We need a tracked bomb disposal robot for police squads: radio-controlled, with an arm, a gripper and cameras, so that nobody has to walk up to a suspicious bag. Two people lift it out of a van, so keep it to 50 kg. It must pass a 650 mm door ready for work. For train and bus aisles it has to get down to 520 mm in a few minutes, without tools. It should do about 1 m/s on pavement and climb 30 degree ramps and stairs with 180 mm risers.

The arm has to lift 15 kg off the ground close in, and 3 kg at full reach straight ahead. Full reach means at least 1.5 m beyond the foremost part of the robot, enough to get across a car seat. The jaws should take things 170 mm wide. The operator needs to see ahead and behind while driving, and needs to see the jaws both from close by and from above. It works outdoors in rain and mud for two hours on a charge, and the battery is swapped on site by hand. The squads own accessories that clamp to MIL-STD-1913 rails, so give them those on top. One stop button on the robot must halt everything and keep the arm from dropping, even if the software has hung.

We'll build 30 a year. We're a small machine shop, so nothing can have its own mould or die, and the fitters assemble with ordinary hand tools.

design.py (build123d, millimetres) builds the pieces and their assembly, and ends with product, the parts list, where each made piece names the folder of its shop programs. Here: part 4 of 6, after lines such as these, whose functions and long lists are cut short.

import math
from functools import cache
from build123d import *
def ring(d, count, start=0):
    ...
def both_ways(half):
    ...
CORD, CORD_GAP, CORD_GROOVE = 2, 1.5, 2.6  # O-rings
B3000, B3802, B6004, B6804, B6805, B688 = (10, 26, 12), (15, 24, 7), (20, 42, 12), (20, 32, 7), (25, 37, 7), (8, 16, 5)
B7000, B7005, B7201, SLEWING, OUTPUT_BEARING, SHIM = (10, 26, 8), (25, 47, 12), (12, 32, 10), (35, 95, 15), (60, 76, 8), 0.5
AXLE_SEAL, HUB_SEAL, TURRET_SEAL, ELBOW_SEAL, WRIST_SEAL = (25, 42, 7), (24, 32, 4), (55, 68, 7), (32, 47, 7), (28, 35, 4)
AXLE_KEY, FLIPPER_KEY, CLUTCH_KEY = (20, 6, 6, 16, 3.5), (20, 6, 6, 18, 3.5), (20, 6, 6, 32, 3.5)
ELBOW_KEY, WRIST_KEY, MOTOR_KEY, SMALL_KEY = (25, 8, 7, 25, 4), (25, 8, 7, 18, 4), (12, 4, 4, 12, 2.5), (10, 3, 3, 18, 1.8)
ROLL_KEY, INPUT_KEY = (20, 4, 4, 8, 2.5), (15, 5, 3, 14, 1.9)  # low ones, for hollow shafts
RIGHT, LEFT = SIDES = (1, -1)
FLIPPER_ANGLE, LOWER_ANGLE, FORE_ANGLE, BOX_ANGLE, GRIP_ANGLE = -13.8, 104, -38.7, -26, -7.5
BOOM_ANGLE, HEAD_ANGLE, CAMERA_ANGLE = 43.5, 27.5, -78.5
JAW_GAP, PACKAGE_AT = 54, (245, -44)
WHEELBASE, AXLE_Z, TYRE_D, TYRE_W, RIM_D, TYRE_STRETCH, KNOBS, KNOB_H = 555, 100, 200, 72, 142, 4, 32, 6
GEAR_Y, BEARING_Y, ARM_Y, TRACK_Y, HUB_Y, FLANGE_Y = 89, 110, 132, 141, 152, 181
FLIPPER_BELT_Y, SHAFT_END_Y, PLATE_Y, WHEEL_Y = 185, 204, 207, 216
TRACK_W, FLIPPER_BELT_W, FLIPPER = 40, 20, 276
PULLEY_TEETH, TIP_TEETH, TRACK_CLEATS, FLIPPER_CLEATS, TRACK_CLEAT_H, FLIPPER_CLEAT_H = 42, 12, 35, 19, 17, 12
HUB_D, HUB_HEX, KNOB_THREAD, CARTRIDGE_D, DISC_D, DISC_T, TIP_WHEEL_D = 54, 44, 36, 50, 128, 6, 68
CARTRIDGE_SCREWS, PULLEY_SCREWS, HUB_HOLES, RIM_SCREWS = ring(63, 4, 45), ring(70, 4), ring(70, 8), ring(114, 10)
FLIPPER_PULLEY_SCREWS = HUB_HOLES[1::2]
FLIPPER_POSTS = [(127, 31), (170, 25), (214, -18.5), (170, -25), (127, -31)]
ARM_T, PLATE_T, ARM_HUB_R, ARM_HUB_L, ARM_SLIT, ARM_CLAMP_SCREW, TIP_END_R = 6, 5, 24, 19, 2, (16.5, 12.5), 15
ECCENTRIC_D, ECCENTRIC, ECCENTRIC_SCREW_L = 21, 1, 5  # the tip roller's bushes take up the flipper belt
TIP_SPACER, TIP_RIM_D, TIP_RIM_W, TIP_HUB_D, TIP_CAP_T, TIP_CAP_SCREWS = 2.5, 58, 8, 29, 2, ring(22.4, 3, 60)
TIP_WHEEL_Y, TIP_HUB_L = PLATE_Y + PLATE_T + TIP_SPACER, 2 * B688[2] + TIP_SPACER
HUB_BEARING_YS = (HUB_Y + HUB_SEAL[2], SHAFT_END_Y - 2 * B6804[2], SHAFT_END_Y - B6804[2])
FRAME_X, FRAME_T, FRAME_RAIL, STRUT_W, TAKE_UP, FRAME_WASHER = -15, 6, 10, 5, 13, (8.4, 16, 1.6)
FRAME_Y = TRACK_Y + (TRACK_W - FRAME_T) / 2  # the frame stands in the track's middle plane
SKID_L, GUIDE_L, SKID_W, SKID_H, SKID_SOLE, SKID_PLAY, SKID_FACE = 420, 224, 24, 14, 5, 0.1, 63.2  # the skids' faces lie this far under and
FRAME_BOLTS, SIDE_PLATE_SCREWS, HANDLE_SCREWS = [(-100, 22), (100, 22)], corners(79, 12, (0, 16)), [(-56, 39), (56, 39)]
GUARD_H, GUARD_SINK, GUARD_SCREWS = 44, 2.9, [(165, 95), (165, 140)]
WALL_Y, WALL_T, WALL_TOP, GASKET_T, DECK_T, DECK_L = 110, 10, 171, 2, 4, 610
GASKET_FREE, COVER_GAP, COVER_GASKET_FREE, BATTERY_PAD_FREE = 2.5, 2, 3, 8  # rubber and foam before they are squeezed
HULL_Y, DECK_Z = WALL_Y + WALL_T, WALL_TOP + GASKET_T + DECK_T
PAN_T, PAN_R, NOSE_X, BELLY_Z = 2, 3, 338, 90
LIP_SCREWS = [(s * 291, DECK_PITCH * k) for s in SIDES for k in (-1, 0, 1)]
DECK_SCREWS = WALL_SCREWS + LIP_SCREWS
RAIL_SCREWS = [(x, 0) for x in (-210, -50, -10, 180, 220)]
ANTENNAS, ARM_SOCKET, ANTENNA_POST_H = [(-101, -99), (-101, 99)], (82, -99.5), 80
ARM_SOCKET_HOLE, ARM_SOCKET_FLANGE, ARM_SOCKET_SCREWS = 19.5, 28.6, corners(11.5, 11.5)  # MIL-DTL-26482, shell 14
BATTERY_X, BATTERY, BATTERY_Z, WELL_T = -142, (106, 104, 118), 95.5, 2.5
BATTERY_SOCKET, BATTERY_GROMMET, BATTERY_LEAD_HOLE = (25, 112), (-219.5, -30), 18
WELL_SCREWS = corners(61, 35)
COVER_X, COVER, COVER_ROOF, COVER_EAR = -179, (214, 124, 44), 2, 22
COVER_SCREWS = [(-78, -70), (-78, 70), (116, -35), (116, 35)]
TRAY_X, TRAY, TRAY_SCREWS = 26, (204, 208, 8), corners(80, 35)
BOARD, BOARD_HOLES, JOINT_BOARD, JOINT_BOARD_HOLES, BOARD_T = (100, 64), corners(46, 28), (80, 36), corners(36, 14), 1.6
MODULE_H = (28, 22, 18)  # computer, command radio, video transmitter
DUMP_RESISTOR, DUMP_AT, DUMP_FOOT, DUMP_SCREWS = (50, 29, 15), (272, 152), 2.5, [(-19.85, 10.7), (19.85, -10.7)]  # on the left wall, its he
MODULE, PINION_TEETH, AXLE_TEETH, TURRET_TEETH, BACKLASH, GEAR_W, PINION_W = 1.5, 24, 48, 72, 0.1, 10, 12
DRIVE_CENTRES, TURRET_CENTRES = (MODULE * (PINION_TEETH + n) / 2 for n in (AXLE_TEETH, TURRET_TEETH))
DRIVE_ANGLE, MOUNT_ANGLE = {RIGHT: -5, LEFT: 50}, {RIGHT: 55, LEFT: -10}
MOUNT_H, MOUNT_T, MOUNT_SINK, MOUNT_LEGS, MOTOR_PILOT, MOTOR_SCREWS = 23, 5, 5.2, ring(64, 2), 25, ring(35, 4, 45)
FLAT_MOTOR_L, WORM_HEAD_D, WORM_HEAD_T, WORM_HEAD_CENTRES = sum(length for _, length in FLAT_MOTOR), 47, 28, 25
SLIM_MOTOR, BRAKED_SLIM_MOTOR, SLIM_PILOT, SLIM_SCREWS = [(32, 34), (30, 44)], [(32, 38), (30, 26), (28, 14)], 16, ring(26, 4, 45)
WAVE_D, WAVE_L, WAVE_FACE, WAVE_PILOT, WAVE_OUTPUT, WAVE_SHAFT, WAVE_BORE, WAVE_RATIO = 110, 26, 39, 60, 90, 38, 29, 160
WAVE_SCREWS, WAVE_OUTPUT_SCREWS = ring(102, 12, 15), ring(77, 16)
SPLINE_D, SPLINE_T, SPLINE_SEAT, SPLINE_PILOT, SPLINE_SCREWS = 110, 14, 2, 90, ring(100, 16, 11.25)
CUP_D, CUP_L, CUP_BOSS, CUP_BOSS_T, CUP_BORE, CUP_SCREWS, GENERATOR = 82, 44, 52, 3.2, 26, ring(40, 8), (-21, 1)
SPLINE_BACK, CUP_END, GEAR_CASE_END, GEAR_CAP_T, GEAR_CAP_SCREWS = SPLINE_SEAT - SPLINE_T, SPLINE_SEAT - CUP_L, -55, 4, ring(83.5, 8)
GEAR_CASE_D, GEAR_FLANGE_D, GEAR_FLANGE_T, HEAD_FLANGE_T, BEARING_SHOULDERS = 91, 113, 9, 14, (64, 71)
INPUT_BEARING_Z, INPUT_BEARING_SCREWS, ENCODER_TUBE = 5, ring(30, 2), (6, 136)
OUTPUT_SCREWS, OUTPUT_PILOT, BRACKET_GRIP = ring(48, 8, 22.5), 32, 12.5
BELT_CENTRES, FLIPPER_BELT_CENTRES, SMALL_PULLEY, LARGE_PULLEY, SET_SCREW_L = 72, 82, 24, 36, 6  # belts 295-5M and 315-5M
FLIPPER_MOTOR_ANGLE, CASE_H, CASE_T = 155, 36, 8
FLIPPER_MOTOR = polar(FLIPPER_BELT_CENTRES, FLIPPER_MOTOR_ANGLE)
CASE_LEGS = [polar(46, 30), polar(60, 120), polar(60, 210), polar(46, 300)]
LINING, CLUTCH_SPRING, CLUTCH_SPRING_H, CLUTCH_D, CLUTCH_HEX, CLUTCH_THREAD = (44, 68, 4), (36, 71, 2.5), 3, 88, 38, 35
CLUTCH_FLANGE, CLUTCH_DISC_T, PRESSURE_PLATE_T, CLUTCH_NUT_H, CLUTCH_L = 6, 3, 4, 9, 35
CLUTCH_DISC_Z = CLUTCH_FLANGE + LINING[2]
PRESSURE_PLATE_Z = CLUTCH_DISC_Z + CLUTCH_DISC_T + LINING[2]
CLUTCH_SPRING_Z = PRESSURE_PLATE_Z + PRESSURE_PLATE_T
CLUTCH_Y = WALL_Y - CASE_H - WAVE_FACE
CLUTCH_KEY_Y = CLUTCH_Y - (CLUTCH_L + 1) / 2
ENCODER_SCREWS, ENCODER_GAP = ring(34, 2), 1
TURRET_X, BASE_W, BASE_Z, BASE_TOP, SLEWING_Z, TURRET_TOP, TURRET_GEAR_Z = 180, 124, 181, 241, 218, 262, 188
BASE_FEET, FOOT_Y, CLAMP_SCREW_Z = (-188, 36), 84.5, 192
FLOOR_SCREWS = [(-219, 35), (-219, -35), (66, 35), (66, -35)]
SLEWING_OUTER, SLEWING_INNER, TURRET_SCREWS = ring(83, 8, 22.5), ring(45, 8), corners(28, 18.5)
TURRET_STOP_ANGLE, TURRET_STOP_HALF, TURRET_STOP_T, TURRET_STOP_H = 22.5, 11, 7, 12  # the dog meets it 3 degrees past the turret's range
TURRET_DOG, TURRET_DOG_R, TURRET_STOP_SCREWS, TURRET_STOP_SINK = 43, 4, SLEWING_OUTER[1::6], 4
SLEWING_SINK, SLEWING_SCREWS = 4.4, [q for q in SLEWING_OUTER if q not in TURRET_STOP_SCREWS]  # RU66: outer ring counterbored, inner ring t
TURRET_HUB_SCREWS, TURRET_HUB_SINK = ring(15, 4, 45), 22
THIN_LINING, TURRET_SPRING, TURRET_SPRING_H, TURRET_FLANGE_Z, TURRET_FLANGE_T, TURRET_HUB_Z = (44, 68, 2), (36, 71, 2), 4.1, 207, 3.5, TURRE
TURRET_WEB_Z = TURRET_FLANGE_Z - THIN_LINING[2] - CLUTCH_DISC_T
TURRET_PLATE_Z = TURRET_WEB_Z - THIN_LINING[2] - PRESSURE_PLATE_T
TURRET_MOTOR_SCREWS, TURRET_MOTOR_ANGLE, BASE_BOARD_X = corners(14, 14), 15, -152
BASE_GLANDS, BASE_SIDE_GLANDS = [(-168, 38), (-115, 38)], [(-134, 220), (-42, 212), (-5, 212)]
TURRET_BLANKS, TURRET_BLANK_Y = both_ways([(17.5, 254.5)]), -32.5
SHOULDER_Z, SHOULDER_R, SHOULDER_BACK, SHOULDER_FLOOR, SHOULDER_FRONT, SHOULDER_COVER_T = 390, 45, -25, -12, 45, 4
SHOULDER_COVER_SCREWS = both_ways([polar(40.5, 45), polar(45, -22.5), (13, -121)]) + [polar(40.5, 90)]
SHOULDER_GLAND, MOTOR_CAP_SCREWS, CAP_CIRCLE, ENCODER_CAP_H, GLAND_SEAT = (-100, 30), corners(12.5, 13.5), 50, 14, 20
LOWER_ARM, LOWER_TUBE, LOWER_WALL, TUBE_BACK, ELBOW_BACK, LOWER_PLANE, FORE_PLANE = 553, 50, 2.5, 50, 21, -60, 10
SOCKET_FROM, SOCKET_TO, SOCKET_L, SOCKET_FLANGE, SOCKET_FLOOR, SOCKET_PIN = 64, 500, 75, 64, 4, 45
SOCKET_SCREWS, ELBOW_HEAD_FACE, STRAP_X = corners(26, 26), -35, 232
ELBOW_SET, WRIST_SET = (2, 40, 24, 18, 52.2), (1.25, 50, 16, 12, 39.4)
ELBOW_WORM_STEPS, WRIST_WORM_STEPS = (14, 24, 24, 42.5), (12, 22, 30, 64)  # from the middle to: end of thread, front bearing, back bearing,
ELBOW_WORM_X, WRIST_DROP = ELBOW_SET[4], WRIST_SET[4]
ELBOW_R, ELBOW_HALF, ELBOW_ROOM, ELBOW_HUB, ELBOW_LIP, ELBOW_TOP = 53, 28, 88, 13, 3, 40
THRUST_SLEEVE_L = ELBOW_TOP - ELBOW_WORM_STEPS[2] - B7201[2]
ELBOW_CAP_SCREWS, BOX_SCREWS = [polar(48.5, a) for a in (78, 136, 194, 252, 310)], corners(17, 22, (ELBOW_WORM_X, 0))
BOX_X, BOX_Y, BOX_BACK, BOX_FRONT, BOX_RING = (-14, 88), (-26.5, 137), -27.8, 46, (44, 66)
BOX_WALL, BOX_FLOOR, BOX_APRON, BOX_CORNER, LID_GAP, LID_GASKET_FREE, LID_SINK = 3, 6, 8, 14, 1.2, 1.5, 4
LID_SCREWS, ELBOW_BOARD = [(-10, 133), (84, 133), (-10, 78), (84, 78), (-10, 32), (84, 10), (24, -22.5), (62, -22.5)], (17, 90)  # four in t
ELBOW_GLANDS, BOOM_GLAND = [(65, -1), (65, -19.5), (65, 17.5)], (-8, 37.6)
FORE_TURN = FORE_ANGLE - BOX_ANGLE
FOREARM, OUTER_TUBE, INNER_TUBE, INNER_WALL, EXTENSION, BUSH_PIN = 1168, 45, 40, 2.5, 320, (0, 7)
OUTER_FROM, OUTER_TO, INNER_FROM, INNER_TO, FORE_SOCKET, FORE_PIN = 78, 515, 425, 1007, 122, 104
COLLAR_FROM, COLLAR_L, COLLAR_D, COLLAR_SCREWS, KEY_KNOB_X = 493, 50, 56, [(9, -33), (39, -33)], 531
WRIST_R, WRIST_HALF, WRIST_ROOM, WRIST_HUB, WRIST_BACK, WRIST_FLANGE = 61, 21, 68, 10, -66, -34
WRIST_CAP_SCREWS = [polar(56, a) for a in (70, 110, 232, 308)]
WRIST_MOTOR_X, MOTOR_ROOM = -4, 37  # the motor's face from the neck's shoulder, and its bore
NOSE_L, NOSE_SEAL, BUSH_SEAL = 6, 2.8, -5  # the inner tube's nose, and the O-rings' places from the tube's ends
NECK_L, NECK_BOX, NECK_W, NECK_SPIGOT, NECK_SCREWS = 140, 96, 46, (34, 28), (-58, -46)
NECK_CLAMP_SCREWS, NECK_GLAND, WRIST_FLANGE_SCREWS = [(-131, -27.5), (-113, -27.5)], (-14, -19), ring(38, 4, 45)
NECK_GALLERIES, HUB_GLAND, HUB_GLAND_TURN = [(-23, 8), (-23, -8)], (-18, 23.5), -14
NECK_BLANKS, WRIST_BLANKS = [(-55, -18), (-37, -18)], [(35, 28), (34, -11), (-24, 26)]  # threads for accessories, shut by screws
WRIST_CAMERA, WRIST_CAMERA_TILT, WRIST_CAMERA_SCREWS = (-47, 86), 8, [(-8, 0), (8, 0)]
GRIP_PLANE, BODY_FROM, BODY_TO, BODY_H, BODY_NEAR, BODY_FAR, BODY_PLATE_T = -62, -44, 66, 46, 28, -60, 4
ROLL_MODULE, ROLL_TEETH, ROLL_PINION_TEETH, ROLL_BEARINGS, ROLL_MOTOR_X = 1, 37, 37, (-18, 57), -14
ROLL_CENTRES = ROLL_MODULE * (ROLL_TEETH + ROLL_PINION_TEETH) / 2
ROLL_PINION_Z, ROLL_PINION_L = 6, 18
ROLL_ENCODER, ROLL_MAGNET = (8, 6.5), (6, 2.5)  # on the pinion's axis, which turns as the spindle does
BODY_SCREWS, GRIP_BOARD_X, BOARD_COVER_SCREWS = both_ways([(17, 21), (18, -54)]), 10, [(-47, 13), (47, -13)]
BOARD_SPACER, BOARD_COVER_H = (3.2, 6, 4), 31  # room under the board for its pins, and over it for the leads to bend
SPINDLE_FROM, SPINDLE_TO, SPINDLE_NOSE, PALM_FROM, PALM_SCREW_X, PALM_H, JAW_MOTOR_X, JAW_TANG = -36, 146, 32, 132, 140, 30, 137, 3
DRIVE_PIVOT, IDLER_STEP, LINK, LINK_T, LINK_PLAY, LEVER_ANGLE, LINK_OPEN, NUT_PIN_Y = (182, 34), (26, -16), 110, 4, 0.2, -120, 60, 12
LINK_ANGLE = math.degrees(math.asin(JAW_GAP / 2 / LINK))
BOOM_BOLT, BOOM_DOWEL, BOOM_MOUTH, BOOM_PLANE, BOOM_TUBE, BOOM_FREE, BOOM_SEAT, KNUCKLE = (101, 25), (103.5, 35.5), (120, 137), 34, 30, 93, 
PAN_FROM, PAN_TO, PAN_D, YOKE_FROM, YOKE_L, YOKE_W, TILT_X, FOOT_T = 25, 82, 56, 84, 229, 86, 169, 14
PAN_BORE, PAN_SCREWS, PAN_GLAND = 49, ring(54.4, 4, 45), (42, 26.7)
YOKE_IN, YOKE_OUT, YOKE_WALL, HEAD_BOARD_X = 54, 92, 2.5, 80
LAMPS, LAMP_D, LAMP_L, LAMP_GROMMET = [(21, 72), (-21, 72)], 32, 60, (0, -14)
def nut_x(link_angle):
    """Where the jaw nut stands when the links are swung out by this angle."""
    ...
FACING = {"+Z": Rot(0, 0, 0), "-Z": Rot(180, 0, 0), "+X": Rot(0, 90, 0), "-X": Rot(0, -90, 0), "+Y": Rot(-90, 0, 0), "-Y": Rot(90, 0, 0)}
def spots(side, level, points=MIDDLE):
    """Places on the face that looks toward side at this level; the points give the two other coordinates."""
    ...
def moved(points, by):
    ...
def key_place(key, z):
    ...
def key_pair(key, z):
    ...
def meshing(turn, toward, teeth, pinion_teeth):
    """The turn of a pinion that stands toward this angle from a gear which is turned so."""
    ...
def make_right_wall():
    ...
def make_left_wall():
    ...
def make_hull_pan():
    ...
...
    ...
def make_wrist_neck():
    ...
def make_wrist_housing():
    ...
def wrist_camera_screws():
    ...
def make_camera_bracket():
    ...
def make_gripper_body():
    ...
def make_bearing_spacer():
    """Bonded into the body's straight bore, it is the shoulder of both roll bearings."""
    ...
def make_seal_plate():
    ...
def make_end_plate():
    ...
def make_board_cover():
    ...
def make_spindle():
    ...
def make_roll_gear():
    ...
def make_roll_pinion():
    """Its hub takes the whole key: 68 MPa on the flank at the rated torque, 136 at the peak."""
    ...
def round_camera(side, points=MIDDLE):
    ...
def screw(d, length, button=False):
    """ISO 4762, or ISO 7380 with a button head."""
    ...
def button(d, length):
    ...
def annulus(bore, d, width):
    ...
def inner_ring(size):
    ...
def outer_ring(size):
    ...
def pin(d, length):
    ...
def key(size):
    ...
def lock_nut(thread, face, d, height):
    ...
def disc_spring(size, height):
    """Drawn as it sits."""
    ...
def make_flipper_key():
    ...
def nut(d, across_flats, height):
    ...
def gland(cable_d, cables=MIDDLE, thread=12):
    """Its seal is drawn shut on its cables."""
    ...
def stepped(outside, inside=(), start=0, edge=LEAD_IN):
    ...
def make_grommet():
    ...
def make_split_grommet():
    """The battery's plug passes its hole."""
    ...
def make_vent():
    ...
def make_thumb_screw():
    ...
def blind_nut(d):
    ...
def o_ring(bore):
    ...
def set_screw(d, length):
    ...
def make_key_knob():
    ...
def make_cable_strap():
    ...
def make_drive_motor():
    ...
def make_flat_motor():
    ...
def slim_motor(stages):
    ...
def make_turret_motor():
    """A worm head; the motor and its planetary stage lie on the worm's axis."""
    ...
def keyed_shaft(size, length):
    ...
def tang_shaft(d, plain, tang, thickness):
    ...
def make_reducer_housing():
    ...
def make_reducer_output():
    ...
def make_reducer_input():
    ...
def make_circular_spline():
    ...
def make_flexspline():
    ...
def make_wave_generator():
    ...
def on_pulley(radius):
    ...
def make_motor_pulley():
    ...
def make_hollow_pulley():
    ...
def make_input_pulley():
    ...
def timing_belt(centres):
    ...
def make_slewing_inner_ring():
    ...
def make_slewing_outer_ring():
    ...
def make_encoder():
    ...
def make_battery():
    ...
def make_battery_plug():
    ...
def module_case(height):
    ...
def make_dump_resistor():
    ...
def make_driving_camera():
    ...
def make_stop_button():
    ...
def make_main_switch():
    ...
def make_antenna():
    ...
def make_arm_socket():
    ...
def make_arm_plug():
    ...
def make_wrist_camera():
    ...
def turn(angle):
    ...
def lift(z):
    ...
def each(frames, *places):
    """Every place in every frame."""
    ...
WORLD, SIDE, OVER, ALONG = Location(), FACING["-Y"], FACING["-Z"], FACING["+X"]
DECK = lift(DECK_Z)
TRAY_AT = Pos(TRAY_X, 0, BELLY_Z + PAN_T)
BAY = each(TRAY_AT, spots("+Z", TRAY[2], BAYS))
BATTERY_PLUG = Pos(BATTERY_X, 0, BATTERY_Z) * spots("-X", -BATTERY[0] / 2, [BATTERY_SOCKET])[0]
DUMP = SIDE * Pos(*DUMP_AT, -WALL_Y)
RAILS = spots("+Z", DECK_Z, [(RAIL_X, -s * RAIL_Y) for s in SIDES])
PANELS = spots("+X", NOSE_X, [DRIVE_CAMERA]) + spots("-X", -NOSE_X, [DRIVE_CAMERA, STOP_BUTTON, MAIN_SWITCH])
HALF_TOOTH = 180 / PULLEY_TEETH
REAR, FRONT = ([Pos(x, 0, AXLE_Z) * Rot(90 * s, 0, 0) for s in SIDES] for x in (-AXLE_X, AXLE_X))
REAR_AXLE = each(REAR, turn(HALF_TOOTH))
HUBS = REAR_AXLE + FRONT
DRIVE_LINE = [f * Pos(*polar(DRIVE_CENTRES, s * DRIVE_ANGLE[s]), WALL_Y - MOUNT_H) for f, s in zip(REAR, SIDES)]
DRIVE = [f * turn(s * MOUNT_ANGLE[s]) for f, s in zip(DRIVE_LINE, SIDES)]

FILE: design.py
DRIVE_SHAFT = [f * turn(meshing(HALF_TOOTH, s * DRIVE_ANGLE[s], AXLE_TEETH, PINION_TEETH)) for f, s in zip(DRIVE_LINE, SIDES)]
FLIPPERS = [f * turn(s * FLIPPER_ANGLE) for f, s in zip(FRONT, SIDES)]
TIP_TURN = FLIPPER_ANGLE * -PULLEY_TEETH / TIP_TEETH + 180 / TIP_TEETH
TIPS = [f * Pos(FLIPPER, 0) * turn(s * TIP_TURN) for f, s in zip(FLIPPERS, SIDES)]
FLIPPER_DRIVE = FRONT[0] * lift(WALL_Y - CASE_H)
FLIPPER_MOTOR_AT = FLIPPER_DRIVE * Pos(*FLIPPER_MOTOR, CASE_T - MOUNT_T)
CLUTCH = FLIPPERS[0] * lift(CLUTCH_Y) * OVER
ECCENTRICS = each(FLIPPERS, Pos(FLIPPER, 0, ARM_Y)) + each(FLIPPERS, Pos(FLIPPER, 0, PLATE_Y + PLATE_T) * Rot(0, 180, 0))
FLANKS = [SIDE, turn(180) * SIDE]
FRAMES = each(Pos(FRAME_X, 0, AXLE_Z), FLANKS, lift(FRAME_Y))

ARM_BASE = Pos(TURRET_X, 0, 0)
CLAMPS = [ARM_BASE * Pos(x, -s * FOOT_Y, CLAMP_SCREW_Z) * turn(-90 * s) * SIDE for s in SIDES for x in BASE_FEET]
BASE_BOARD = ARM_BASE * Pos(BASE_BOARD_X, 0, BASE_Z + 4)
TURRET_MOTOR = ARM_BASE * Pos(-TURRET_CENTRES, 0, SLEWING_Z + SLEWING[2] - WORM_HEAD_T) * OVER
TURRET_SHAFT = TURRET_MOTOR * turn(meshing(0, 180, TURRET_TEETH, PINION_TEETH))
TURRET_HUB = ARM_BASE * turn(TURRET_STOP_ANGLE + 180)
SHOULDER_AT = ARM_BASE * lift(SHOULDER_Z) * SIDE
SHOULDER_DRIVE, SHOULDER_FACE = SHOULDER_AT * lift(SHOULDER_BACK), SHOULDER_AT * lift(SHOULDER_FRONT + SHOULDER_COVER_T)
SHOULDER_MOTOR = SHOULDER_AT * Pos(0, -BELT_CENTRES, SHOULDER_FLOOR + MOUNT_H) * OVER
MOTOR_CAP = SHOULDER_MOTOR * lift(-FLAT_MOTOR_L) * OVER
LOWER = SHOULDER_AT * turn(LOWER_ANGLE)
SHOULDER_OUTPUT = LOWER * lift(SHOULDER_BACK)
SOCKETS = each(LOWER, spots("+X", SOCKET_FROM, [(TUBE_BACK, LOWER_PLANE)]) + spots("-X", SOCKET_TO, [(TUBE_BACK, LOWER_PLANE)]))
ELBOW_HEAD = LOWER * Pos(LOWER_ARM, ELBOW_BACK)
ELBOW_SHAFT = ELBOW_HEAD * lift(FORE_PLANE)
ELBOW = ELBOW_SHAFT * turn(BOX_ANGLE - LOWER_ANGLE)
ELBOW_LINE = ELBOW * Pos(ELBOW_WORM_X, 0) * FACING["+Y"]
ELBOW_WORM = ELBOW_LINE * turn(180 - (LOWER_ANGLE - BOX_ANGLE) * ELBOW_SET[1])
ELBOW_BOARD_AT = ELBOW * Pos(*ELBOW_BOARD, ELBOW_HALF + 8) * OVER * turn(90)
FORE = ELBOW * turn(FORE_TURN)
COLLAR = FORE * ALONG * lift(COLLAR_FROM)
WRIST = FORE * Pos(FOREARM, -WRIST_DROP)
NECK = WRIST * Pos(WRIST_BACK, WRIST_DROP)
WRIST_WORM = WRIST * Pos(0, WRIST_DROP) * FACING["-X"] * turn(90 - (GRIP_ANGLE - FORE_ANGLE) * WRIST_SET[1])
WRIST_SHAFT, WRIST_FACE = WRIST * turn(GRIP_ANGLE - FORE_ANGLE), WRIST * lift(WRIST_HALF) * turn(HUB_GLAND_TURN)
GRIP = WRIST_SHAFT * lift(GRIP_PLANE)
SPINDLE, ACROSS_BODY, JAWS = GRIP * ALONG, GRIP * Plane.YZ.location, GRIP * FACING["+Y"]
ROLL_MOTOR = GRIP * Pos(ROLL_MOTOR_X, 0, -ROLL_CENTRES) * FACING["-X"]
ROLL_SHAFT = ROLL_MOTOR * turn(180 / ROLL_PINION_TEETH)
GRIP_COVER = GRIP * Pos(GRIP_BOARD_X, 0, BODY_FAR) * OVER
GRIP_BOARD = GRIP_COVER * lift(BOARD_SPACER[2])
JAW_SIDES = [JAWS, JAWS * OVER]
DRIVE_LINKS = each(JAW_SIDES, Pos(*DRIVE_PIVOT) * turn(LINK_ANGLE))
IDLER_LINKS = each(JAW_SIDES, Pos(*DRIVE_PIVOT) * Pos(*IDLER_STEP) * turn(LINK_ANGLE))
LINK_LEVELS = [lift(-PALM_H / 2 - LINK_PLAY - LINK_T), lift(PALM_H / 2 + LINK_PLAY)]
FINGERS = each(DRIVE_LINKS, Pos(LINK, 0) * turn(-LINK_ANGLE))
NUT_PINS = each(JAW_SIDES, Pos(nut_x(LINK_ANGLE), NUT_PIN_Y))
PACKAGE = Pos((GRIP * Pos(*PACKAGE_AT)).position)
BOOM = ELBOW * Pos(*BOOM_MOUTH, BOOM_PLANE) * turn(BOOM_ANGLE - BOX_ANGLE)
KNUCKLE_AT = BOOM * Pos(KNUCKLE, 0)
HEAD = KNUCKLE_AT * turn(HEAD_ANGLE - BOOM_ANGLE)
YOKE = HEAD * Pos(YOKE_FROM, 0, YOKE_IN)
HEAD_BOARD = YOKE * Pos(HEAD_BOARD_X, 0, 9)
SERVOS = [HEAD * ALONG * lift(PAN_TO - 4), YOKE * Pos(TILT_X, 0, 4) * OVER]
CAMERA = HEAD * Pos(YOKE_FROM + TILT_X, 0) * turn(CAMERA_ANGLE - HEAD_ANGLE) * ALONG
JOINT_BOARDS = [ELBOW_BOARD_AT, GRIP_BOARD, HEAD_BOARD]
# Flippers, turret, shoulder, elbow, wrist: z points from the encoder's seat to its magnet ring
ENCODERS = [FRONT[1] * lift(BEARING_Y - 6) * OVER, ARM_BASE * lift(BASE_Z), SHOULDER_FACE * lift(9) * OVER,
            ELBOW * lift(ELBOW_HALF + 10) * OVER, WRIST_FACE * lift(9) * OVER]
SIDE_GLANDS, BOX_GLANDS = each(ARM_BASE, spots("-Y", -BASE_W / 2, BASE_SIDE_GLANDS)), each(ELBOW, spots("-X", BOX_X[0], ELBOW_GLANDS), turn(30))
GLANDS = each(ARM_BASE, spots("+Z", BASE_TOP, BASE_GLANDS)) + SIDE_GLANDS[1:2] + each(SHOULDER_AT, spots("-X", -50, [SHOULDER_GLAND])) + BOX_GLANDS[:2]
# Glands of the elbow's lid, the wrist's hub and neck, and the camera head
OUTLETS = [ELBOW * spots("+X", BOX_X[1], [BOOM_GLAND])[0], WRIST_FACE * spots("-X", HUB_GLAND[0], [(0, HUB_GLAND[1])])[0],
           NECK * Pos(*NECK_GLAND, WRIST_HALF) * turn(HUB_GLAND_TURN), HEAD * Pos(*PAN_GLAND) * FACING["+Y"] * turn(180)]
MOTOR_PULLEYS, INPUT_PULLEYS = each([FLIPPER_MOTOR_AT, SHOULDER_MOTOR], lift(8)), [FLIPPER_DRIVE * lift(11), SHOULDER_DRIVE * lift(16)]
AXLE_BEARINGS = each(REAR + FRONT, lift(BEARING_Y)) + each(REAR, lift(HUB_Y))
HUB_BEARINGS = [f * lift(z) for z in HUB_BEARING_YS for f in FRONT]
TIP_WHEELS = each(TIPS, lift(TIP_WHEEL_Y))
TIP_BEARINGS = each(TIPS, lift(ARM_Y)) + each(TIPS, lift(PLATE_Y)) + TIP_WHEELS + each(TIP_WHEELS, lift(TIP_HUB_L - B688[2]))
ELBOW_BEARINGS = each(ELBOW, [lift(ELBOW_HUB), OVER * lift(ELBOW_HUB)])
ELBOW_WORM_BEARINGS = each(ELBOW_LINE, [OVER * lift(24), lift(24)])
THIN_BEARINGS = each(WRIST, [lift(WRIST_HUB), OVER * lift(WRIST_HUB)]) + each(SPINDLE, [lift(x) for x in ROLL_BEARINGS])
SMALL_BEARINGS = each(WRIST_WORM, [OVER * lift(WRIST_WORM_STEPS[1]), lift(WRIST_WORM_STEPS[2])])

if __name__ == "__main__":
    def copies(piece, *places):
        return [place * piece for place in each(*places)]

    assembly = Compound(children=[
        WORLD * make_hull_pan(),  # Hull pan
        SIDE * lift(WALL_Y) * make_right_wall(),  # Right wall
        SIDE * lift(-WALL_Y) * make_left_wall(),  # Left wall
        lift(WALL_TOP) * make_deck_gasket(),  # Deck gasket
        lift(WALL_TOP + GASKET_T) * make_deck(),  # Deck
        *copies(button(4, 12), spots("+Z", DECK_Z, DECK_SCREWS)),  # Deck screw
        *copies(make_accessory_rail(), RAILS),  # Accessory rail
        *copies(button(4, 8), RAILS, spots("+Z", 4, RAIL_SCREWS)),  # Rail screw
        DECK * Pos(BATTERY_X, 0) * make_battery_well(),  # Battery well
        *copies(button(4, 8), spots("+Z", DECK_Z + 3, moved(WELL_SCREWS, (BATTERY_X, 0)))),  # Well screw
        Pos(BATTERY_X, 0, BATTERY_Z) * make_battery(),  # Battery

        BATTERY_PLUG * make_battery_plug(),  # Battery plug
        DECK * Pos(BATTERY_X, 0, COVER[2] - COVER_ROOF - BATTERY_PAD_FREE) * make_battery_pad(),  # Battery pad
        DECK * Pos(COVER_X, 0) * make_cover_gasket(),  # Cover gasket
        DECK * Pos(COVER_X, 0) * make_battery_cover(),  # Battery cover
        *copies(make_thumb_screw(), spots("+Z", DECK_Z + COVER_EAR, moved(COVER_SCREWS, (COVER_X, 0)))),  # Thumb screw
        *copies(blind_nut(5), spots("-Z", DECK_Z - DECK_T, moved(COVER_SCREWS, (COVER_X, 0)))),  # Blind nut
        *copies(blind_nut(4), spots("-Z", WALL_TOP - PAN_T, LIP_SCREWS)),  # Lip nut
        TRAY_AT * make_electronics_tray(),  # Electronics tray
        *copies(button(4, 8), TRAY_AT, spots("-Z", -PAN_T, TRAY_SCREWS)),  # Tray screw
        *copies(make_drive_board(), [BAY[0], BAY[1], BASE_BOARD]),  # Drive board
        BAY[2] * make_power_board(),  # Power board
        DUMP * make_dump_resistor(),  # Dump resistor
        *copies(screw(3, 8), DUMP, spots("+Z", DUMP_FOOT, DUMP_SCREWS)),  # Dump resistor screw
        BAY[3] * module_case(MODULE_H[0]),  # Computer
        BAY[4] * module_case(MODULE_H[1]),  # Command radio
        BAY[5] * module_case(MODULE_H[2]),  # Video transmitter
        *copies(make_joint_board(), JOINT_BOARDS),  # Joint board
        *copies(screw(3, 6), each(BAY[:3] + [BASE_BOARD], spots("+Z", BOARD_T, BOARD_HOLES)) + each(JOINT_BOARDS[::2], spots("+Z", BOARD_T, JOINT_BOARD_HOLES))),  # Board screw
        *copies(screw(3, 6), BAY[3:], spots("+Z", 1.5, BOARD_HOLES[::2])),  # Module screw
        *copies(make_driving_camera(), PANELS[:2]),  # Driving camera
        PANELS[2] * make_stop_button(),  # Stop button
        PANELS[3] * make_main_switch(),  # Main switch
        *copies(nut(22, 27, 4), PANELS, lift(-PAN_T - 4)),  # Panel nut
        *copies(make_antenna_post(), spots("+Z", DECK_Z, ANTENNAS)),  # Antenna post
        *copies(nut(12, 18, 10.8), spots("-Z", DECK_Z - DECK_T, ANTENNAS)),  # Antenna nut
        *copies(make_antenna(), spots("+Z", DECK_Z + ANTENNA_POST_H, ANTENNAS)),  # Antenna
        DECK * Pos(*ARM_SOCKET) * make_arm_socket(),  # Arm socket
        *copies(button(3, 6), spots("+Z", DECK_Z + 2, moved(ARM_SOCKET_SCREWS, ARM_SOCKET))),  # Arm socket screw
        DECK * Pos(*ARM_SOCKET) * make_arm_plug(),  # Arm plug

        *copies(make_rear_cartridge(), REAR),  # Rear cartridge
        *copies(make_front_cartridge(), FRONT),  # Front cartridge
        *copies(screw(5, 12), REAR + FRONT, spots("+Z", HULL_Y + 5, CARTRIDGE_SCREWS)),  # Cartridge screw
        *copies(inner_ring(B6004), AXLE_BEARINGS),  # Axle bearing inner
        *copies(outer_ring(B6004), AXLE_BEARINGS),  # Axle bearing outer
        *copies(annulus(*AXLE_SEAL), each(REAR, lift(HUB_Y + B6004[2] + 1)) + each(FRONT, lift(BEARING_Y + B6004[2] + 1))),  # Axle seal
        *copies(make_rear_axle(), REAR_AXLE),  # Rear axle
        *copies(make_spacer_ring(), REAR, lift(BEARING_Y - 3)),  # Spacer ring
        *copies(make_axle_spacer(), REAR, lift(BEARING_Y + B6004[2])),  # Axle spacer
        *copies(key(AXLE_KEY), [f * key_place(AXLE_KEY, z) for z in (GEAR_Y + 10, FLANGE_Y + 7) for f in REAR_AXLE]),  # Axle key
        *copies(make_axle_gear(), REAR_AXLE, lift(GEAR_Y)),  # Axle gear
        *copies(annulus(8.4, 24, 2), each(REAR, lift(GEAR_Y) * OVER) + each(HUBS, lift(SHAFT_END_Y))),  # End washer
        *copies(button(8, 16), each(REAR, lift(GEAR_Y) * OVER) + each(HUBS, lift(SHAFT_END_Y)), lift(2)),  # End screw
        *copies(make_motor_mount(), DRIVE + [SHOULDER_MOTOR]),  # Motor mount
        *copies(screw(5, 16), each(DRIVE, lift(WALL_T)) + [SHOULDER_MOTOR * lift(SHOULDER_FLOOR - SHOULDER_BACK)], spots("+Z", MOUNT_H - MOUNT_SINK, MOUNT_LEGS)),  # Mount screw
        *copies(make_drive_motor(), DRIVE),  # Drive motor
        *copies(keyed_shaft(MOTOR_KEY, 20), DRIVE_SHAFT),  # Drive motor shaft
        *copies(button(4, 10), each(DRIVE + [FLIPPER_MOTOR_AT, SHOULDER_MOTOR], spots("+Z", MOUNT_T, MOTOR_SCREWS)) + each(ELBOW_LINE, spots("-Z", ELBOW_TOP + 2.5, MOTOR_SCREWS))),  # Motor screw
        *copies(make_pinion(), each(DRIVE_SHAFT, lift(8)) + [TURRET_SHAFT * lift(6)]),  # Pinion
        *copies(make_rear_hub(), REAR_AXLE),  # Rear hub
        *copies(make_front_hub(), FRONT),  # Front hub
        *copies(inner_ring(B6804), HUB_BEARINGS),  # Hub bearing inner
        *copies(outer_ring(B6804), HUB_BEARINGS),  # Hub bearing outer
        *copies(make_hub_spacer(), HUB_BEARINGS[:2], lift(B6804[2])),  # Hub spacer
        *copies(make_hub_sleeve(), FRONT, lift(ARM_Y + ARM_HUB_L)),  # Hub sleeve
        *copies(annulus(*HUB_SEAL), FRONT, lift(HUB_Y - 0.3)),  # Hub seal
        *copies(make_track_pulley(), HUBS, lift(TRACK_Y)),  # Track pulley
        *copies(make_flipper_pulley(), FRONT, lift(FLIPPER_BELT_Y)),  # Flipper pulley
        *copies(button(5, 12), each(HUBS, spots("-Z", FLANGE_Y - 6, PULLEY_SCREWS)) + each(FRONT, spots("+Z", FLIPPER_BELT_Y + 10, FLIPPER_PULLEY_SCREWS))),  # Pulley screw
        *copies(make_track(), REAR, lift(TRACK_Y)),  # Track
        *copies(make_frame_post(), FRAMES, spots("-Z", 0, FRAME_BOLTS)),  # Frame post
        *copies(make_track_frame(), FRAMES[0], [WORLD, lift(-2 * FRAME_Y - FRAME_T)]),  # Track frame
        *copies(annulus(*FRAME_WASHER), FRAMES, spots("+Z", FRAME_T, FRAME_BOLTS)),  # Frame washer
        *copies(screw(8, 55), FRAMES, spots("+Z", FRAME_T + FRAME_WASHER[2], FRAME_BOLTS)),  # Frame bolt
        *copies(make_lower_skid(), FRAMES, Pos(0, -SKID_FACE, FRAME_T / 2 - SKID_PLAY)),  # Lower skid
        *copies(make_upper_skid(), FRAMES, Pos(0, SKID_FACE, FRAME_T / 2 - SKID_PLAY) * turn(180)),  # Upper skid
        *copies(button(4, 16), FRAMES, spots("+Z", (FRAME_T + SKID_W) / 2 - SKID_PLAY, skid_screws())),  # Skid screw
        *copies(make_side_plate(), FRAMES, lift(FRAME_T)),  # Side plate
        *copies(button(4, 8), FRAMES, spots("+Z", FRAME_T + 3, SIDE_PLATE_SCREWS)),  # Side plate screw
        *copies(make_handle(), FRAMES, Pos(0, HANDLE_SCREWS[0][1], FRAME_T + 3)),  # Handle
        *copies(button(5, 12), FRAMES, spots("-Z", FRAME_T, HANDLE_SCREWS)),  # Handle screw
        *copies(make_right_hand_guard(), FLANKS, lift(HULL_Y)),  # Right hand guard
        *copies(make_left_hand_guard(), FLANKS, lift(HULL_Y)),  # Left hand guard
        *copies(screw(4, 50), FLANKS, spots("+Z", HULL_Y + GUARD_H - GUARD_SINK, both_ways(GUARD_SCREWS))),  # Guard screw
        *copies(make_wheel_disc(), HUBS, lift(WHEEL_Y)),  # Wheel disc
        *copies(make_wheel_rim(), HUBS, lift(WHEEL_Y)),  # Wheel rim
        *copies(button(4, 12), HUBS, spots("+Z", WHEEL_Y + DISC_T + 6, RIM_SCREWS)),  # Rim screw
        *copies(make_tyre(), REAR + FRONT, lift(WHEEL_Y + 2 + TYRE_W / 2)),  # Tyre
        *copies(make_wheel_knob(), HUBS, lift(WHEEL_Y + DISC_T)),  # Wheel knob
        *copies(pin(3.05, 2.9), HUBS, lift(WHEEL_Y + DISC_T), spots("+X", KNOB_THREAD / 2 - 3, [(0, -7)])),  # Locking pellet

        FLIPPERS[0] * make_flipper_shaft(),  # Flipper shaft
        *copies(make_seal_sleeve(), FRONT, lift(BEARING_Y + B6004[2])),  # Seal sleeve
        *copies(make_flipper_arm(), FLIPPERS, lift(ARM_Y)),  # Flipper arm
        *copies(make_flipper_key(), FLIPPERS, key_pair(FLIPPER_KEY, ARM_Y + ARM_HUB_L / 2)),  # Flipper key
        *copies(screw(6, 20), FLIPPERS, lift(ARM_Y), spots("-X", -8, [ARM_CLAMP_SCREW])),  # Arm clamp screw
        *copies(make_eccentric_bush(), ECCENTRICS),  # Eccentric bush
        *copies(set_screw(3, ECCENTRIC_SCREW_L), ECCENTRICS, spots("-Y", ECCENTRIC - ECCENTRIC_D / 2 - ECCENTRIC_SCREW_L, [(0, B688[2] / 2)])),  # Eccentric set screw
        *copies(make_flipper_post(), FLIPPERS, spots("+Z", ARM_Y + ARM_T, FLIPPER_POSTS)),  # Flipper post
        *copies(make_flipper_plate(), FLIPPERS, lift(PLATE_Y)),  # Flipper plate
        *copies(make_flipper_bush(), FLIPPERS, lift(PLATE_Y)),  # Flipper bush
        *copies(button(5, 16), each(FLIPPERS, spots("-Z", ARM_Y, FLIPPER_POSTS)) + each(FLIPPERS, spots("+Z", PLATE_Y + PLATE_T, FLIPPER_POSTS))),  # Post screw
        *copies(inner_ring(B688), TIP_BEARINGS),  # Tip bearing inner
        *copies(outer_ring(B688), TIP_BEARINGS),  # Tip bearing outer
        *copies(make_tip_axle(), TIPS),  # Tip axle
        *copies(make_tip_pulley(), TIPS, lift(FLIPPER_BELT_Y)),  # Tip pulley
        *copies(make_tip_spacer(), TIP_WHEELS, [lift(-TIP_SPACER), lift(B688[2])]),  # Tip spacer
        *copies(make_tip_wheel(), TIP_WHEELS),  # Tip wheel
        *copies(make_tip_tyre(), TIP_WHEELS),  # Tip tyre
        *copies(annulus(5.3, 10, 1), TIP_WHEELS, lift(TIP_HUB_L)),  # Tip washer
        *copies(button(5, 10), TIP_WHEELS, lift(TIP_HUB_L + 1)),  # Tip screw
        *copies(make_tip_cap(), TIP_WHEELS, lift(TIP_HUB_L)),  # Tip cap
        *copies(button(3, 8), TIP_WHEELS, spots("+Z", TIP_HUB_L + TIP_CAP_T, TIP_CAP_SCREWS)),  # Tip cap screw
        *copies(make_flipper_belt(), FLIPPERS[0], [lift(FLIPPER_BELT_Y), lift(-FLIPPER_BELT_Y - FLIPPER_BELT_W)]),  # Flipper belt
        FLIPPER_DRIVE * make_flipper_drive_plate(),  # Flipper drive plate
        *copies(screw(6, 20), FRONT[0], spots("+Z", HULL_Y, CASE_LEGS)),  # Drive plate screw
        FLIPPER_MOTOR_AT * make_flat_motor(),  # Flipper motor
        FLIPPER_MOTOR_AT * keyed_shaft(MOTOR_KEY, 20),  # Flipper motor shaft
        FLIPPER_DRIVE * make_reducer_housing(),  # Reducer housing
        FLIPPER_DRIVE * turn(FLIPPER_ANGLE) * make_reducer_output(),  # Reducer output
        FLIPPER_DRIVE * make_reducer_input(),  # Reducer input
        CLUTCH * make_slip_clutch(),  # Slip clutch
        *copies(key(CLUTCH_KEY), FLIPPERS[0], key_pair(CLUTCH_KEY, CLUTCH_KEY_Y)),  # Clutch key
        CLUTCH * make_clutch_spacer(),  # Clutch spacer
        CLUTCH * lift(CLUTCH_DISC_Z) * make_clutch_disc(),  # Clutch disc
        *copies(annulus(*LINING), CLUTCH, [lift(CLUTCH_FLANGE), lift(CLUTCH_DISC_Z + CLUTCH_DISC_T)]),  # Clutch lining
        *copies(make_pressure_plate(), [CLUTCH * lift(PRESSURE_PLATE_Z), TURRET_HUB * lift(TURRET_PLATE_Z)]),  # Pressure plate
        CLUTCH * lift(CLUTCH_SPRING_Z) * disc_spring(CLUTCH_SPRING, CLUTCH_SPRING_H),  # Clutch spring
        CLUTCH * lift(CLUTCH_SPRING_Z + CLUTCH_SPRING_H) * lock_nut(CLUTCH_THREAD, 44, 50, CLUTCH_NUT_H),  # Clutch nut
        *copies(screw(4, 35), FLIPPER_DRIVE, spots("-Z", -WAVE_L, WAVE_SCREWS)),  # Reducer screw
        *copies(button(4, 20), CLUTCH, spots("+Z", CLUTCH_DISC_Z + CLUTCH_DISC_T, WAVE_OUTPUT_SCREWS)),  # Clutch flange screw
        *copies(make_motor_pulley(), MOTOR_PULLEYS),  # Motor pulley
        INPUT_PULLEYS[0] * make_hollow_pulley(),  # Hollow pulley
        INPUT_PULLEYS[1] * make_input_pulley(),  # Input pulley
        *copies(set_screw(4, SET_SCREW_L), [f * on_pulley(d / 2 + SET_SCREW_L)[0] for f, d in zip(MOTOR_PULLEYS + INPUT_PULLEYS, (MOTOR_KEY[0], MOTOR_KEY[0], WAVE_SHAFT, B3802[0]))]),  # Pulley set screw
        FLIPPER_DRIVE * lift(12.5) * turn(FLIPPER_MOTOR_ANGLE) * timing_belt(FLIPPER_BELT_CENTRES),  # Long timing belt
        SHOULDER_DRIVE * lift(17.5) * turn(-90) * timing_belt(BELT_CENTRES),  # Timing belt
        *copies(make_encoder(), ENCODERS),  # Joint encoder
        *copies(annulus(20.05, 28, 3), ENCODERS, lift(3 + ENCODER_GAP)),  # Magnet ring
        *copies(screw(2.5, 6), ENCODERS, spots("+Z", 3, ENCODER_SCREWS)),  # Encoder screw

        ARM_BASE * make_arm_base(),  # Arm base
        ARM_BASE * lift(BASE_Z - 2) * make_base_floor(),  # Base floor
        *copies(button(3, 8), ARM_BASE, spots("-Z", BASE_Z - 2, FLOOR_SCREWS)),  # Floor screw
        *copies(annulus(3, 4.2, 6), BASE_BOARD, spots("+Z", -6, BOARD_HOLES)),  # Standoff
        *copies(make_rail_clamp(), CLAMPS),  # Rail clamp
        *copies(screw(5, 16), CLAMPS, spots("+X", 6)),  # Rail clamp screw
        ARM_BASE * lift(SLEWING_Z) * make_slewing_outer_ring(),  # Slewing bearing outer
        ARM_BASE * lift(SLEWING_Z) * make_slewing_inner_ring(),  # Slewing bearing inner
        *copies(screw(4, 18), ARM_BASE, spots("-Z", SLEWING_Z + SLEWING_SINK, SLEWING_SCREWS)),  # Slewing screw
        *copies(button(4, 12), ARM_BASE, spots("+Z", BASE_TOP - 4, moved(TURRET_MOTOR_SCREWS, (-TURRET_CENTRES, 0)))),  # Roof screw
        ARM_BASE * lift(BASE_TOP - TURRET_SEAL[2]) * annulus(*TURRET_SEAL),  # Turret seal
        ARM_BASE * make_turret(),  # Turret
        *copies(screw(6, 25), ARM_BASE, spots("-Z", BASE_TOP + 7, TURRET_SCREWS)),  # Turret screw
        *copies(button(4, 6), each(ARM_BASE, spots("-Y", TURRET_BLANK_Y, TURRET_BLANKS)) + each(NECK, spots("+Z", WRIST_HALF, NECK_BLANKS)) + each(WRIST, spots("+Z", WRIST_HALF, WRIST_BLANKS))),  # Blanking screw
        ARM_BASE * lift(TURRET_GEAR_Z) * make_turret_gear(),  # Turret gear
        *copies(screw(6, 35), ARM_BASE, spots("-Z", TURRET_GEAR_Z + TURRET_HUB_SINK, TURRET_HUB_SCREWS)),  # Turret hub screw
        TURRET_HUB * make_turret_hub(),  # Turret hub
        *copies(annulus(*THIN_LINING), TURRET_HUB, [lift(z - THIN_LINING[2]) for z in (TURRET_FLANGE_Z, TURRET_WEB_Z)]),  # Turret lining
        TURRET_HUB * lift(TURRET_PLATE_Z) * OVER * disc_spring(TURRET_SPRING, TURRET_SPRING_H),  # Turret spring
        TURRET_HUB * lift(TURRET_HUB_Z) * make_turret_nut(),  # Turret nut
        ARM_BASE * lift(SLEWING_Z) * make_turret_stop(),  # Turret stop
        *copies(screw(4, 25), ARM_BASE, spots("-Z", SLEWING_Z - TURRET_STOP_T + TURRET_STOP_SINK, TURRET_STOP_SCREWS)),  # Turret stop screw
        TURRET_MOTOR * make_turret_motor(),  # Turret motor
        TURRET_SHAFT * keyed_shaft(MOTOR_KEY, 18),  # Turret motor shaft
        SHOULDER_AT * make_shoulder_housing(),  # Shoulder housing
        SHOULDER_DRIVE * make_circular_spline(),  # Circular spline
        SHOULDER_OUTPUT * make_flexspline(),  # Flexspline
        SHOULDER_DRIVE * make_wave_generator(),  # Wave generator
        *copies(screw(5, 30), SHOULDER_DRIVE, spots("-Z", SPLINE_BACK - GEAR_FLANGE_T, SPLINE_SCREWS)),  # Spline screw
        *copies(screw(8, 16), SHOULDER_OUTPUT, spots("+Z", CUP_END + CUP_BOSS_T, CUP_SCREWS)),  # Cup screw
        SHOULDER_DRIVE * make_gear_case(),  # Gear case
        SHOULDER_DRIVE * lift(GEAR_CASE_END) * OVER * make_gear_case_cap(),  # Gear case cap
        *copies(button(3, 10), SHOULDER_DRIVE, spots("-Z", GEAR_CASE_END - GEAR_CAP_T, GEAR_CAP_SCREWS)),  # Gear case screw
        SHOULDER_DRIVE * lift(GEAR_CASE_END) * inner_ring(OUTPUT_BEARING),  # Output bearing inner
        SHOULDER_DRIVE * lift(GEAR_CASE_END) * outer_ring(OUTPUT_BEARING),  # Output bearing outer
        SHOULDER_OUTPUT * make_output_hub(),  # Output hub
        SHOULDER_DRIVE * make_input_shaft(),  # Input shaft
        SHOULDER_DRIVE * key_place(INPUT_KEY, sum(GENERATOR) / 2) * key(INPUT_KEY),  # Input key
        SHOULDER_DRIVE * lift(INPUT_BEARING_Z) * inner_ring(B3802),  # Input bearing inner
        SHOULDER_DRIVE * lift(INPUT_BEARING_Z) * outer_ring(B3802),  # Input bearing outer
        *copies(button(4, 6), SHOULDER_DRIVE, spots("-Z", INPUT_BEARING_Z, INPUT_BEARING_SCREWS)),  # Retaining screw
        SHOULDER_MOTOR * make_flat_motor(),  # Shoulder motor
        SHOULDER_MOTOR * keyed_shaft(MOTOR_KEY, 20),  # Shoulder motor shaft
        SHOULDER_AT * lift(SHOULDER_FRONT) * make_shoulder_cover(),  # Shoulder cover
        *copies(button(3, 10), SHOULDER_FACE, spots("+Z", 0, SHOULDER_COVER_SCREWS)),  # Shoulder cover screw
        MOTOR_CAP * make_motor_cap(),  # Motor cap
        SHOULDER_FACE * Pos(0, -BELT_CENTRES, CORD_GAP / 2) * o_ring(76),  # Motor cap seal
        *copies(button(3, 8), MOTOR_CAP, spots("+Z", 3, MOTOR_CAP_SCREWS)),  # Motor cap screw
        SHOULDER_FACE * make_shoulder_encoder_cap(),  # Shoulder encoder cap
        WRIST_FACE * make_wrist_encoder_cap(),  # Wrist encoder cap
        *copies(screw(3, 16), [f * q for f, count in ((SHOULDER_FACE, 8), (WRIST_FACE, 4)) for q in spots("+Z", ENCODER_CAP_H - 2.5, ring(CAP_CIRCLE, count, 22.5))]),  # Encoder cap screw
        *copies(gland(6), GLANDS),  # Cable gland
        *copies(gland(3), [SIDE_GLANDS[2], BOX_GLANDS[2]]),  # Thin cable gland
        SHOULDER_FACE * lift(GLAND_SEAT) * gland(3, ring(3.6, 2, 90)),  # Twin cable gland
        SIDE_GLANDS[0] * gland(8, thread=16),  # Large cable gland
        *copies(gland(4), OUTLETS),  # Link cable gland
        OUTLETS[3] * lift(-3.38) * OVER * nut(12, 15, 2.8),  # Gland nut
        CAMERA * round_camera("+Y", [LAMP_GROMMET])[0] * make_grommet(),  # Grommet
        DECK * Pos(*BATTERY_GROMMET) * make_split_grommet(),  # Split grommet
        LOWER * make_shoulder_bracket(),  # Shoulder bracket
        *copies(screw(6, 25), SHOULDER_OUTPUT, spots("-Z", GEAR_CASE_END - BRACKET_GRIP, OUTPUT_SCREWS)),  # Bracket screw
        ENCODERS[2] * lift(3 + ENCODER_GAP) * make_encoder_tube(),  # Encoder tube
        ENCODERS[2] * lift(6 + ENCODER_GAP) * OVER * make_magnet_hub(),  # Magnet hub
        *copies(screw(6, 20), ELBOW_HEAD, spots("-Z", ELBOW_HEAD_FACE - 12, OUTPUT_SCREWS)),  # Joint flange screw
        *copies(make_tube_socket(), SOCKETS),  # Tube socket
        *copies(screw(6, 16), SOCKETS, spots("+Z", 8, SOCKET_SCREWS)),  # Socket screw
        SOCKETS[0] * lift(SOCKET_FLOOR) * make_lower_tube(),  # Lower tube
        *copies(pin(6, 55), each(SOCKETS, lift(SOCKET_PIN)) + [FORE * ALONG * lift(FORE_PIN)], spots("+X", -27.5)),  # Cross pin
        SOCKETS[0] * lift(STRAP_X - SOCKET_FROM) * make_cable_strap(),  # Cable strap
        ELBOW_HEAD * make_elbow_head(),  # Elbow head

        ELBOW * make_elbow_housing(),  # Elbow housing
        ELBOW_SHAFT * make_elbow_shaft(),  # Elbow shaft
        *copies(key(ELBOW_KEY), ELBOW_SHAFT, key_pair(ELBOW_KEY, 0)),  # Elbow key
        *copies(annulus(B7005[0] + 0.05, 31, SHIM), ELBOW_BEARINGS, lift(-SHIM)),  # Elbow shim
        ELBOW_SHAFT * make_elbow_wheel(),  # Elbow wheel
        *copies(inner_ring(B7005), ELBOW_BEARINGS),  # Elbow bearing inner
        *copies(outer_ring(B7005), ELBOW_BEARINGS),  # Elbow bearing outer
        ELBOW * make_elbow_cap(),  # Elbow cap
        ELBOW * lift(-ELBOW_HALF - 5) * annulus(*ELBOW_SEAL),  # Elbow seal
        *copies(button(3, 8), each(ELBOW, spots("-Z", -ELBOW_HALF - 3, ELBOW_CAP_SCREWS)) + each(WRIST, spots("-Z", -WRIST_HALF - 3, WRIST_CAP_SCREWS))),  # Bearing cap screw
        *copies(lock_nut(20, 28.5, 32, 6), [ELBOW * lift(ELBOW_HUB + B7005[2]), WRIST * lift(WRIST_HUB + B6805[2]), SPINDLE * lift(ROLL_BEARINGS[0] - 10) * OVER]),  # Lock nut
        ELBOW_WORM * make_elbow_worm(),  # Elbow worm
        *copies(inner_ring(B7201), ELBOW_WORM_BEARINGS),  # Worm bearing inner
        *copies(outer_ring(B7201), ELBOW_WORM_BEARINGS),  # Worm bearing outer
        ELBOW_LINE * lift(ELBOW_TOP - THRUST_SLEEVE_L) * make_thrust_sleeve(),  # Thrust sleeve

        ELBOW_LINE * lift(ELBOW_TOP + BOX_FLOOR) * OVER * make_flat_motor(),  # Elbow motor
        ELBOW_WORM * lift(ELBOW_TOP + BOX_FLOOR) * OVER * tang_shaft(12, 3, 8, 4),  # Elbow motor shaft
        ELBOW * make_elbow_box(),  # Elbow box
        *copies(screw(4, 16), ELBOW, spots("+Y", ELBOW_TOP + BOX_FLOOR, BOX_SCREWS)),  # Box screw
        ELBOW * lift(ELBOW_HALF) * make_lid_gasket(),  # Lid gasket
        ELBOW * make_elbow_lid(),  # Elbow lid
        *copies(screw(3, 20), ELBOW, spots("+Z", BOX_FRONT - LID_SINK, LID_SCREWS)),  # Lid screw
        ELBOW * Pos(*BOX_RING, BOX_FRONT) * make_vent(),  # Vent
        FORE * ALONG * lift(OUTER_FROM) * make_outer_tube(),  # Outer tube
        COLLAR * make_collar(),  # Collar
        *copies(screw(5, 20), each(COLLAR, spots("-X", -9.5, [(y, z) for z, y in COLLAR_SCREWS]))),  # Collar screw
        FORE * Pos(KEY_KNOB_X, 0, COLLAR_D / 2 - 1.2) * make_key_knob(),  # Key knob
        FORE * ALONG * lift(INNER_FROM) * make_inner_tube(),  # Inner tube
        FORE * ALONG * lift(INNER_FROM) * make_slide_bush(),  # Slide bush
        FORE * ALONG * lift(INNER_FROM + BUSH_SEAL) * o_ring(OUTER_TUBE - 4 - 2 * CORD),  # Slide bush seal
        FORE * ALONG * lift(INNER_TO) * make_tube_nose(),  # Tube nose
        FORE * ALONG * lift(INNER_TO + NOSE_SEAL) * o_ring(MOTOR_ROOM - 2 * CORD),  # Tube nose seal
        FORE * ALONG * lift(INNER_FROM) * spots("+X", 0.3 - INNER_TUBE / 2, [BUSH_PIN])[0] * pin(4, 8),  # Bush pin

        NECK * make_wrist_neck(),  # Wrist neck
        *copies(screw(5, 16), NECK, spots("+Z", 8.5, NECK_CLAMP_SCREWS)),  # Neck clamp screw
        NECK * Pos(WRIST_MOTOR_X, 0) * ALONG * slim_motor(SLIM_MOTOR),  # Wrist motor
        WRIST_WORM * lift(-WRIST_BACK - WRIST_MOTOR_X) * OVER * tang_shaft(8, 5.5, 8, 3),  # Wrist motor shaft
        *copies(screw(3, 35), NECK, spots("+X", NECK_SPIGOT[1] - 3.5, SLIM_SCREWS)),  # Wrist motor screw
        WRIST * make_wrist_housing(),  # Wrist housing
        WRIST_WORM * make_wrist_worm(),  # Wrist worm
        *copies(inner_ring(B7000), SMALL_BEARINGS),  # Small bearing inner
        *copies(outer_ring(B7000), SMALL_BEARINGS),  # Small bearing outer
        SMALL_BEARINGS[0] * lift(B7000[2]) * annulus(19, B7000[1] - 0.1, SHIM),  # Worm shim
        WRIST_SHAFT * make_wrist_wheel(),  # Wrist wheel
        WRIST_SHAFT * make_wrist_shaft(),  # Wrist shaft
        *copies(key(WRIST_KEY), WRIST_SHAFT, key_pair(WRIST_KEY, 0)),  # Wrist key
        *copies(inner_ring(B6805), THIN_BEARINGS),  # Thin bearing inner
        *copies(outer_ring(B6805), THIN_BEARINGS),  # Thin bearing outer
        WRIST * make_wrist_cap(),  # Wrist cap
        *copies(annulus(*WRIST_SEAL), [WRIST * lift(-WRIST_HALF - 3), SPINDLE * lift(BODY_TO)]),  # Wrist seal
        WRIST * lift(WRIST_HALF) * make_camera_bracket(),  # Camera bracket
        *copies(button(4, 12), WRIST, spots("+Z", WRIST_HALF + 2, [(x, WRIST_DROP) for x in NECK_SCREWS])),  # Neck screw
        WRIST * Pos(*WRIST_CAMERA) * turn(WRIST_CAMERA_TILT) * ALONG * make_wrist_camera(),  # Wrist camera
        *copies(button(4, 8), WRIST, spots("+Z", WRIST_HALF + 2, wrist_camera_screws())),  # Wrist camera screw

        GRIP * make_gripper_body(),  # Gripper body
        SPINDLE * make_bearing_spacer(),  # Bearing spacer
        *copies(screw(5, 10), WRIST_SHAFT, spots("+Z", WRIST_FLANGE + 3.5, WRIST_FLANGE_SCREWS)),  # Wrist flange screw
        ACROSS_BODY * lift(BODY_TO) * make_seal_plate(),  # Seal plate
        ACROSS_BODY * lift(BODY_FROM - BODY_PLATE_T) * make_end_plate(),  # End plate
        *copies(button(3, 10), GRIP, spots("+X", BODY_TO + BODY_PLATE_T, BODY_SCREWS) + spots("-X", BODY_FROM - BODY_PLATE_T, BODY_SCREWS)),  # Body screw
        *copies(annulus(*BOARD_SPACER), GRIP_COVER, spots("+Z", 0, JOINT_BOARD_HOLES)),  # Board spacer
        *copies(screw(3, 10), GRIP_BOARD, spots("+Z", BOARD_T, JOINT_BOARD_HOLES)),  # Gripper board screw
        GRIP_COVER * make_board_cover(),  # Board cover
        *copies(screw(3, 35), GRIP, spots("-Z", BODY_FAR - BOARD_COVER_H, moved(BOARD_COVER_SCREWS, (GRIP_BOARD_X, 0)))),  # Board cover screw
        ROLL_MOTOR * slim_motor(BRAKED_SLIM_MOTOR),  # Roll motor
        ROLL_SHAFT * keyed_shaft(SMALL_KEY, ROLL_PINION_Z + ROLL_PINION_L),  # Roll motor shaft
        *copies(button(3, 10), ROLL_MOTOR, spots("+Z", 4, SLIM_SCREWS)),  # Roll motor screw
        ROLL_SHAFT * lift(ROLL_PINION_Z) * make_roll_pinion(),  # Roll pinion
        ROLL_SHAFT * lift(ROLL_PINION_Z + ROLL_PINION_L) * stepped([ROLL_MAGNET], edge=0),  # Roll magnet
        ACROSS_BODY * Pos(0, -ROLL_CENTRES, BODY_FROM - BODY_PLATE_T) * stepped([ROLL_ENCODER]),  # Roll encoder
        SPINDLE * make_spindle(),  # Spindle
        *copies(key(ROLL_KEY), SPINDLE, key_pair(ROLL_KEY, ROLL_BEARINGS[0] - 4.5)),  # Roll key
        SPINDLE * lift(ROLL_BEARINGS[0] - 10) * make_roll_gear(),  # Roll gear
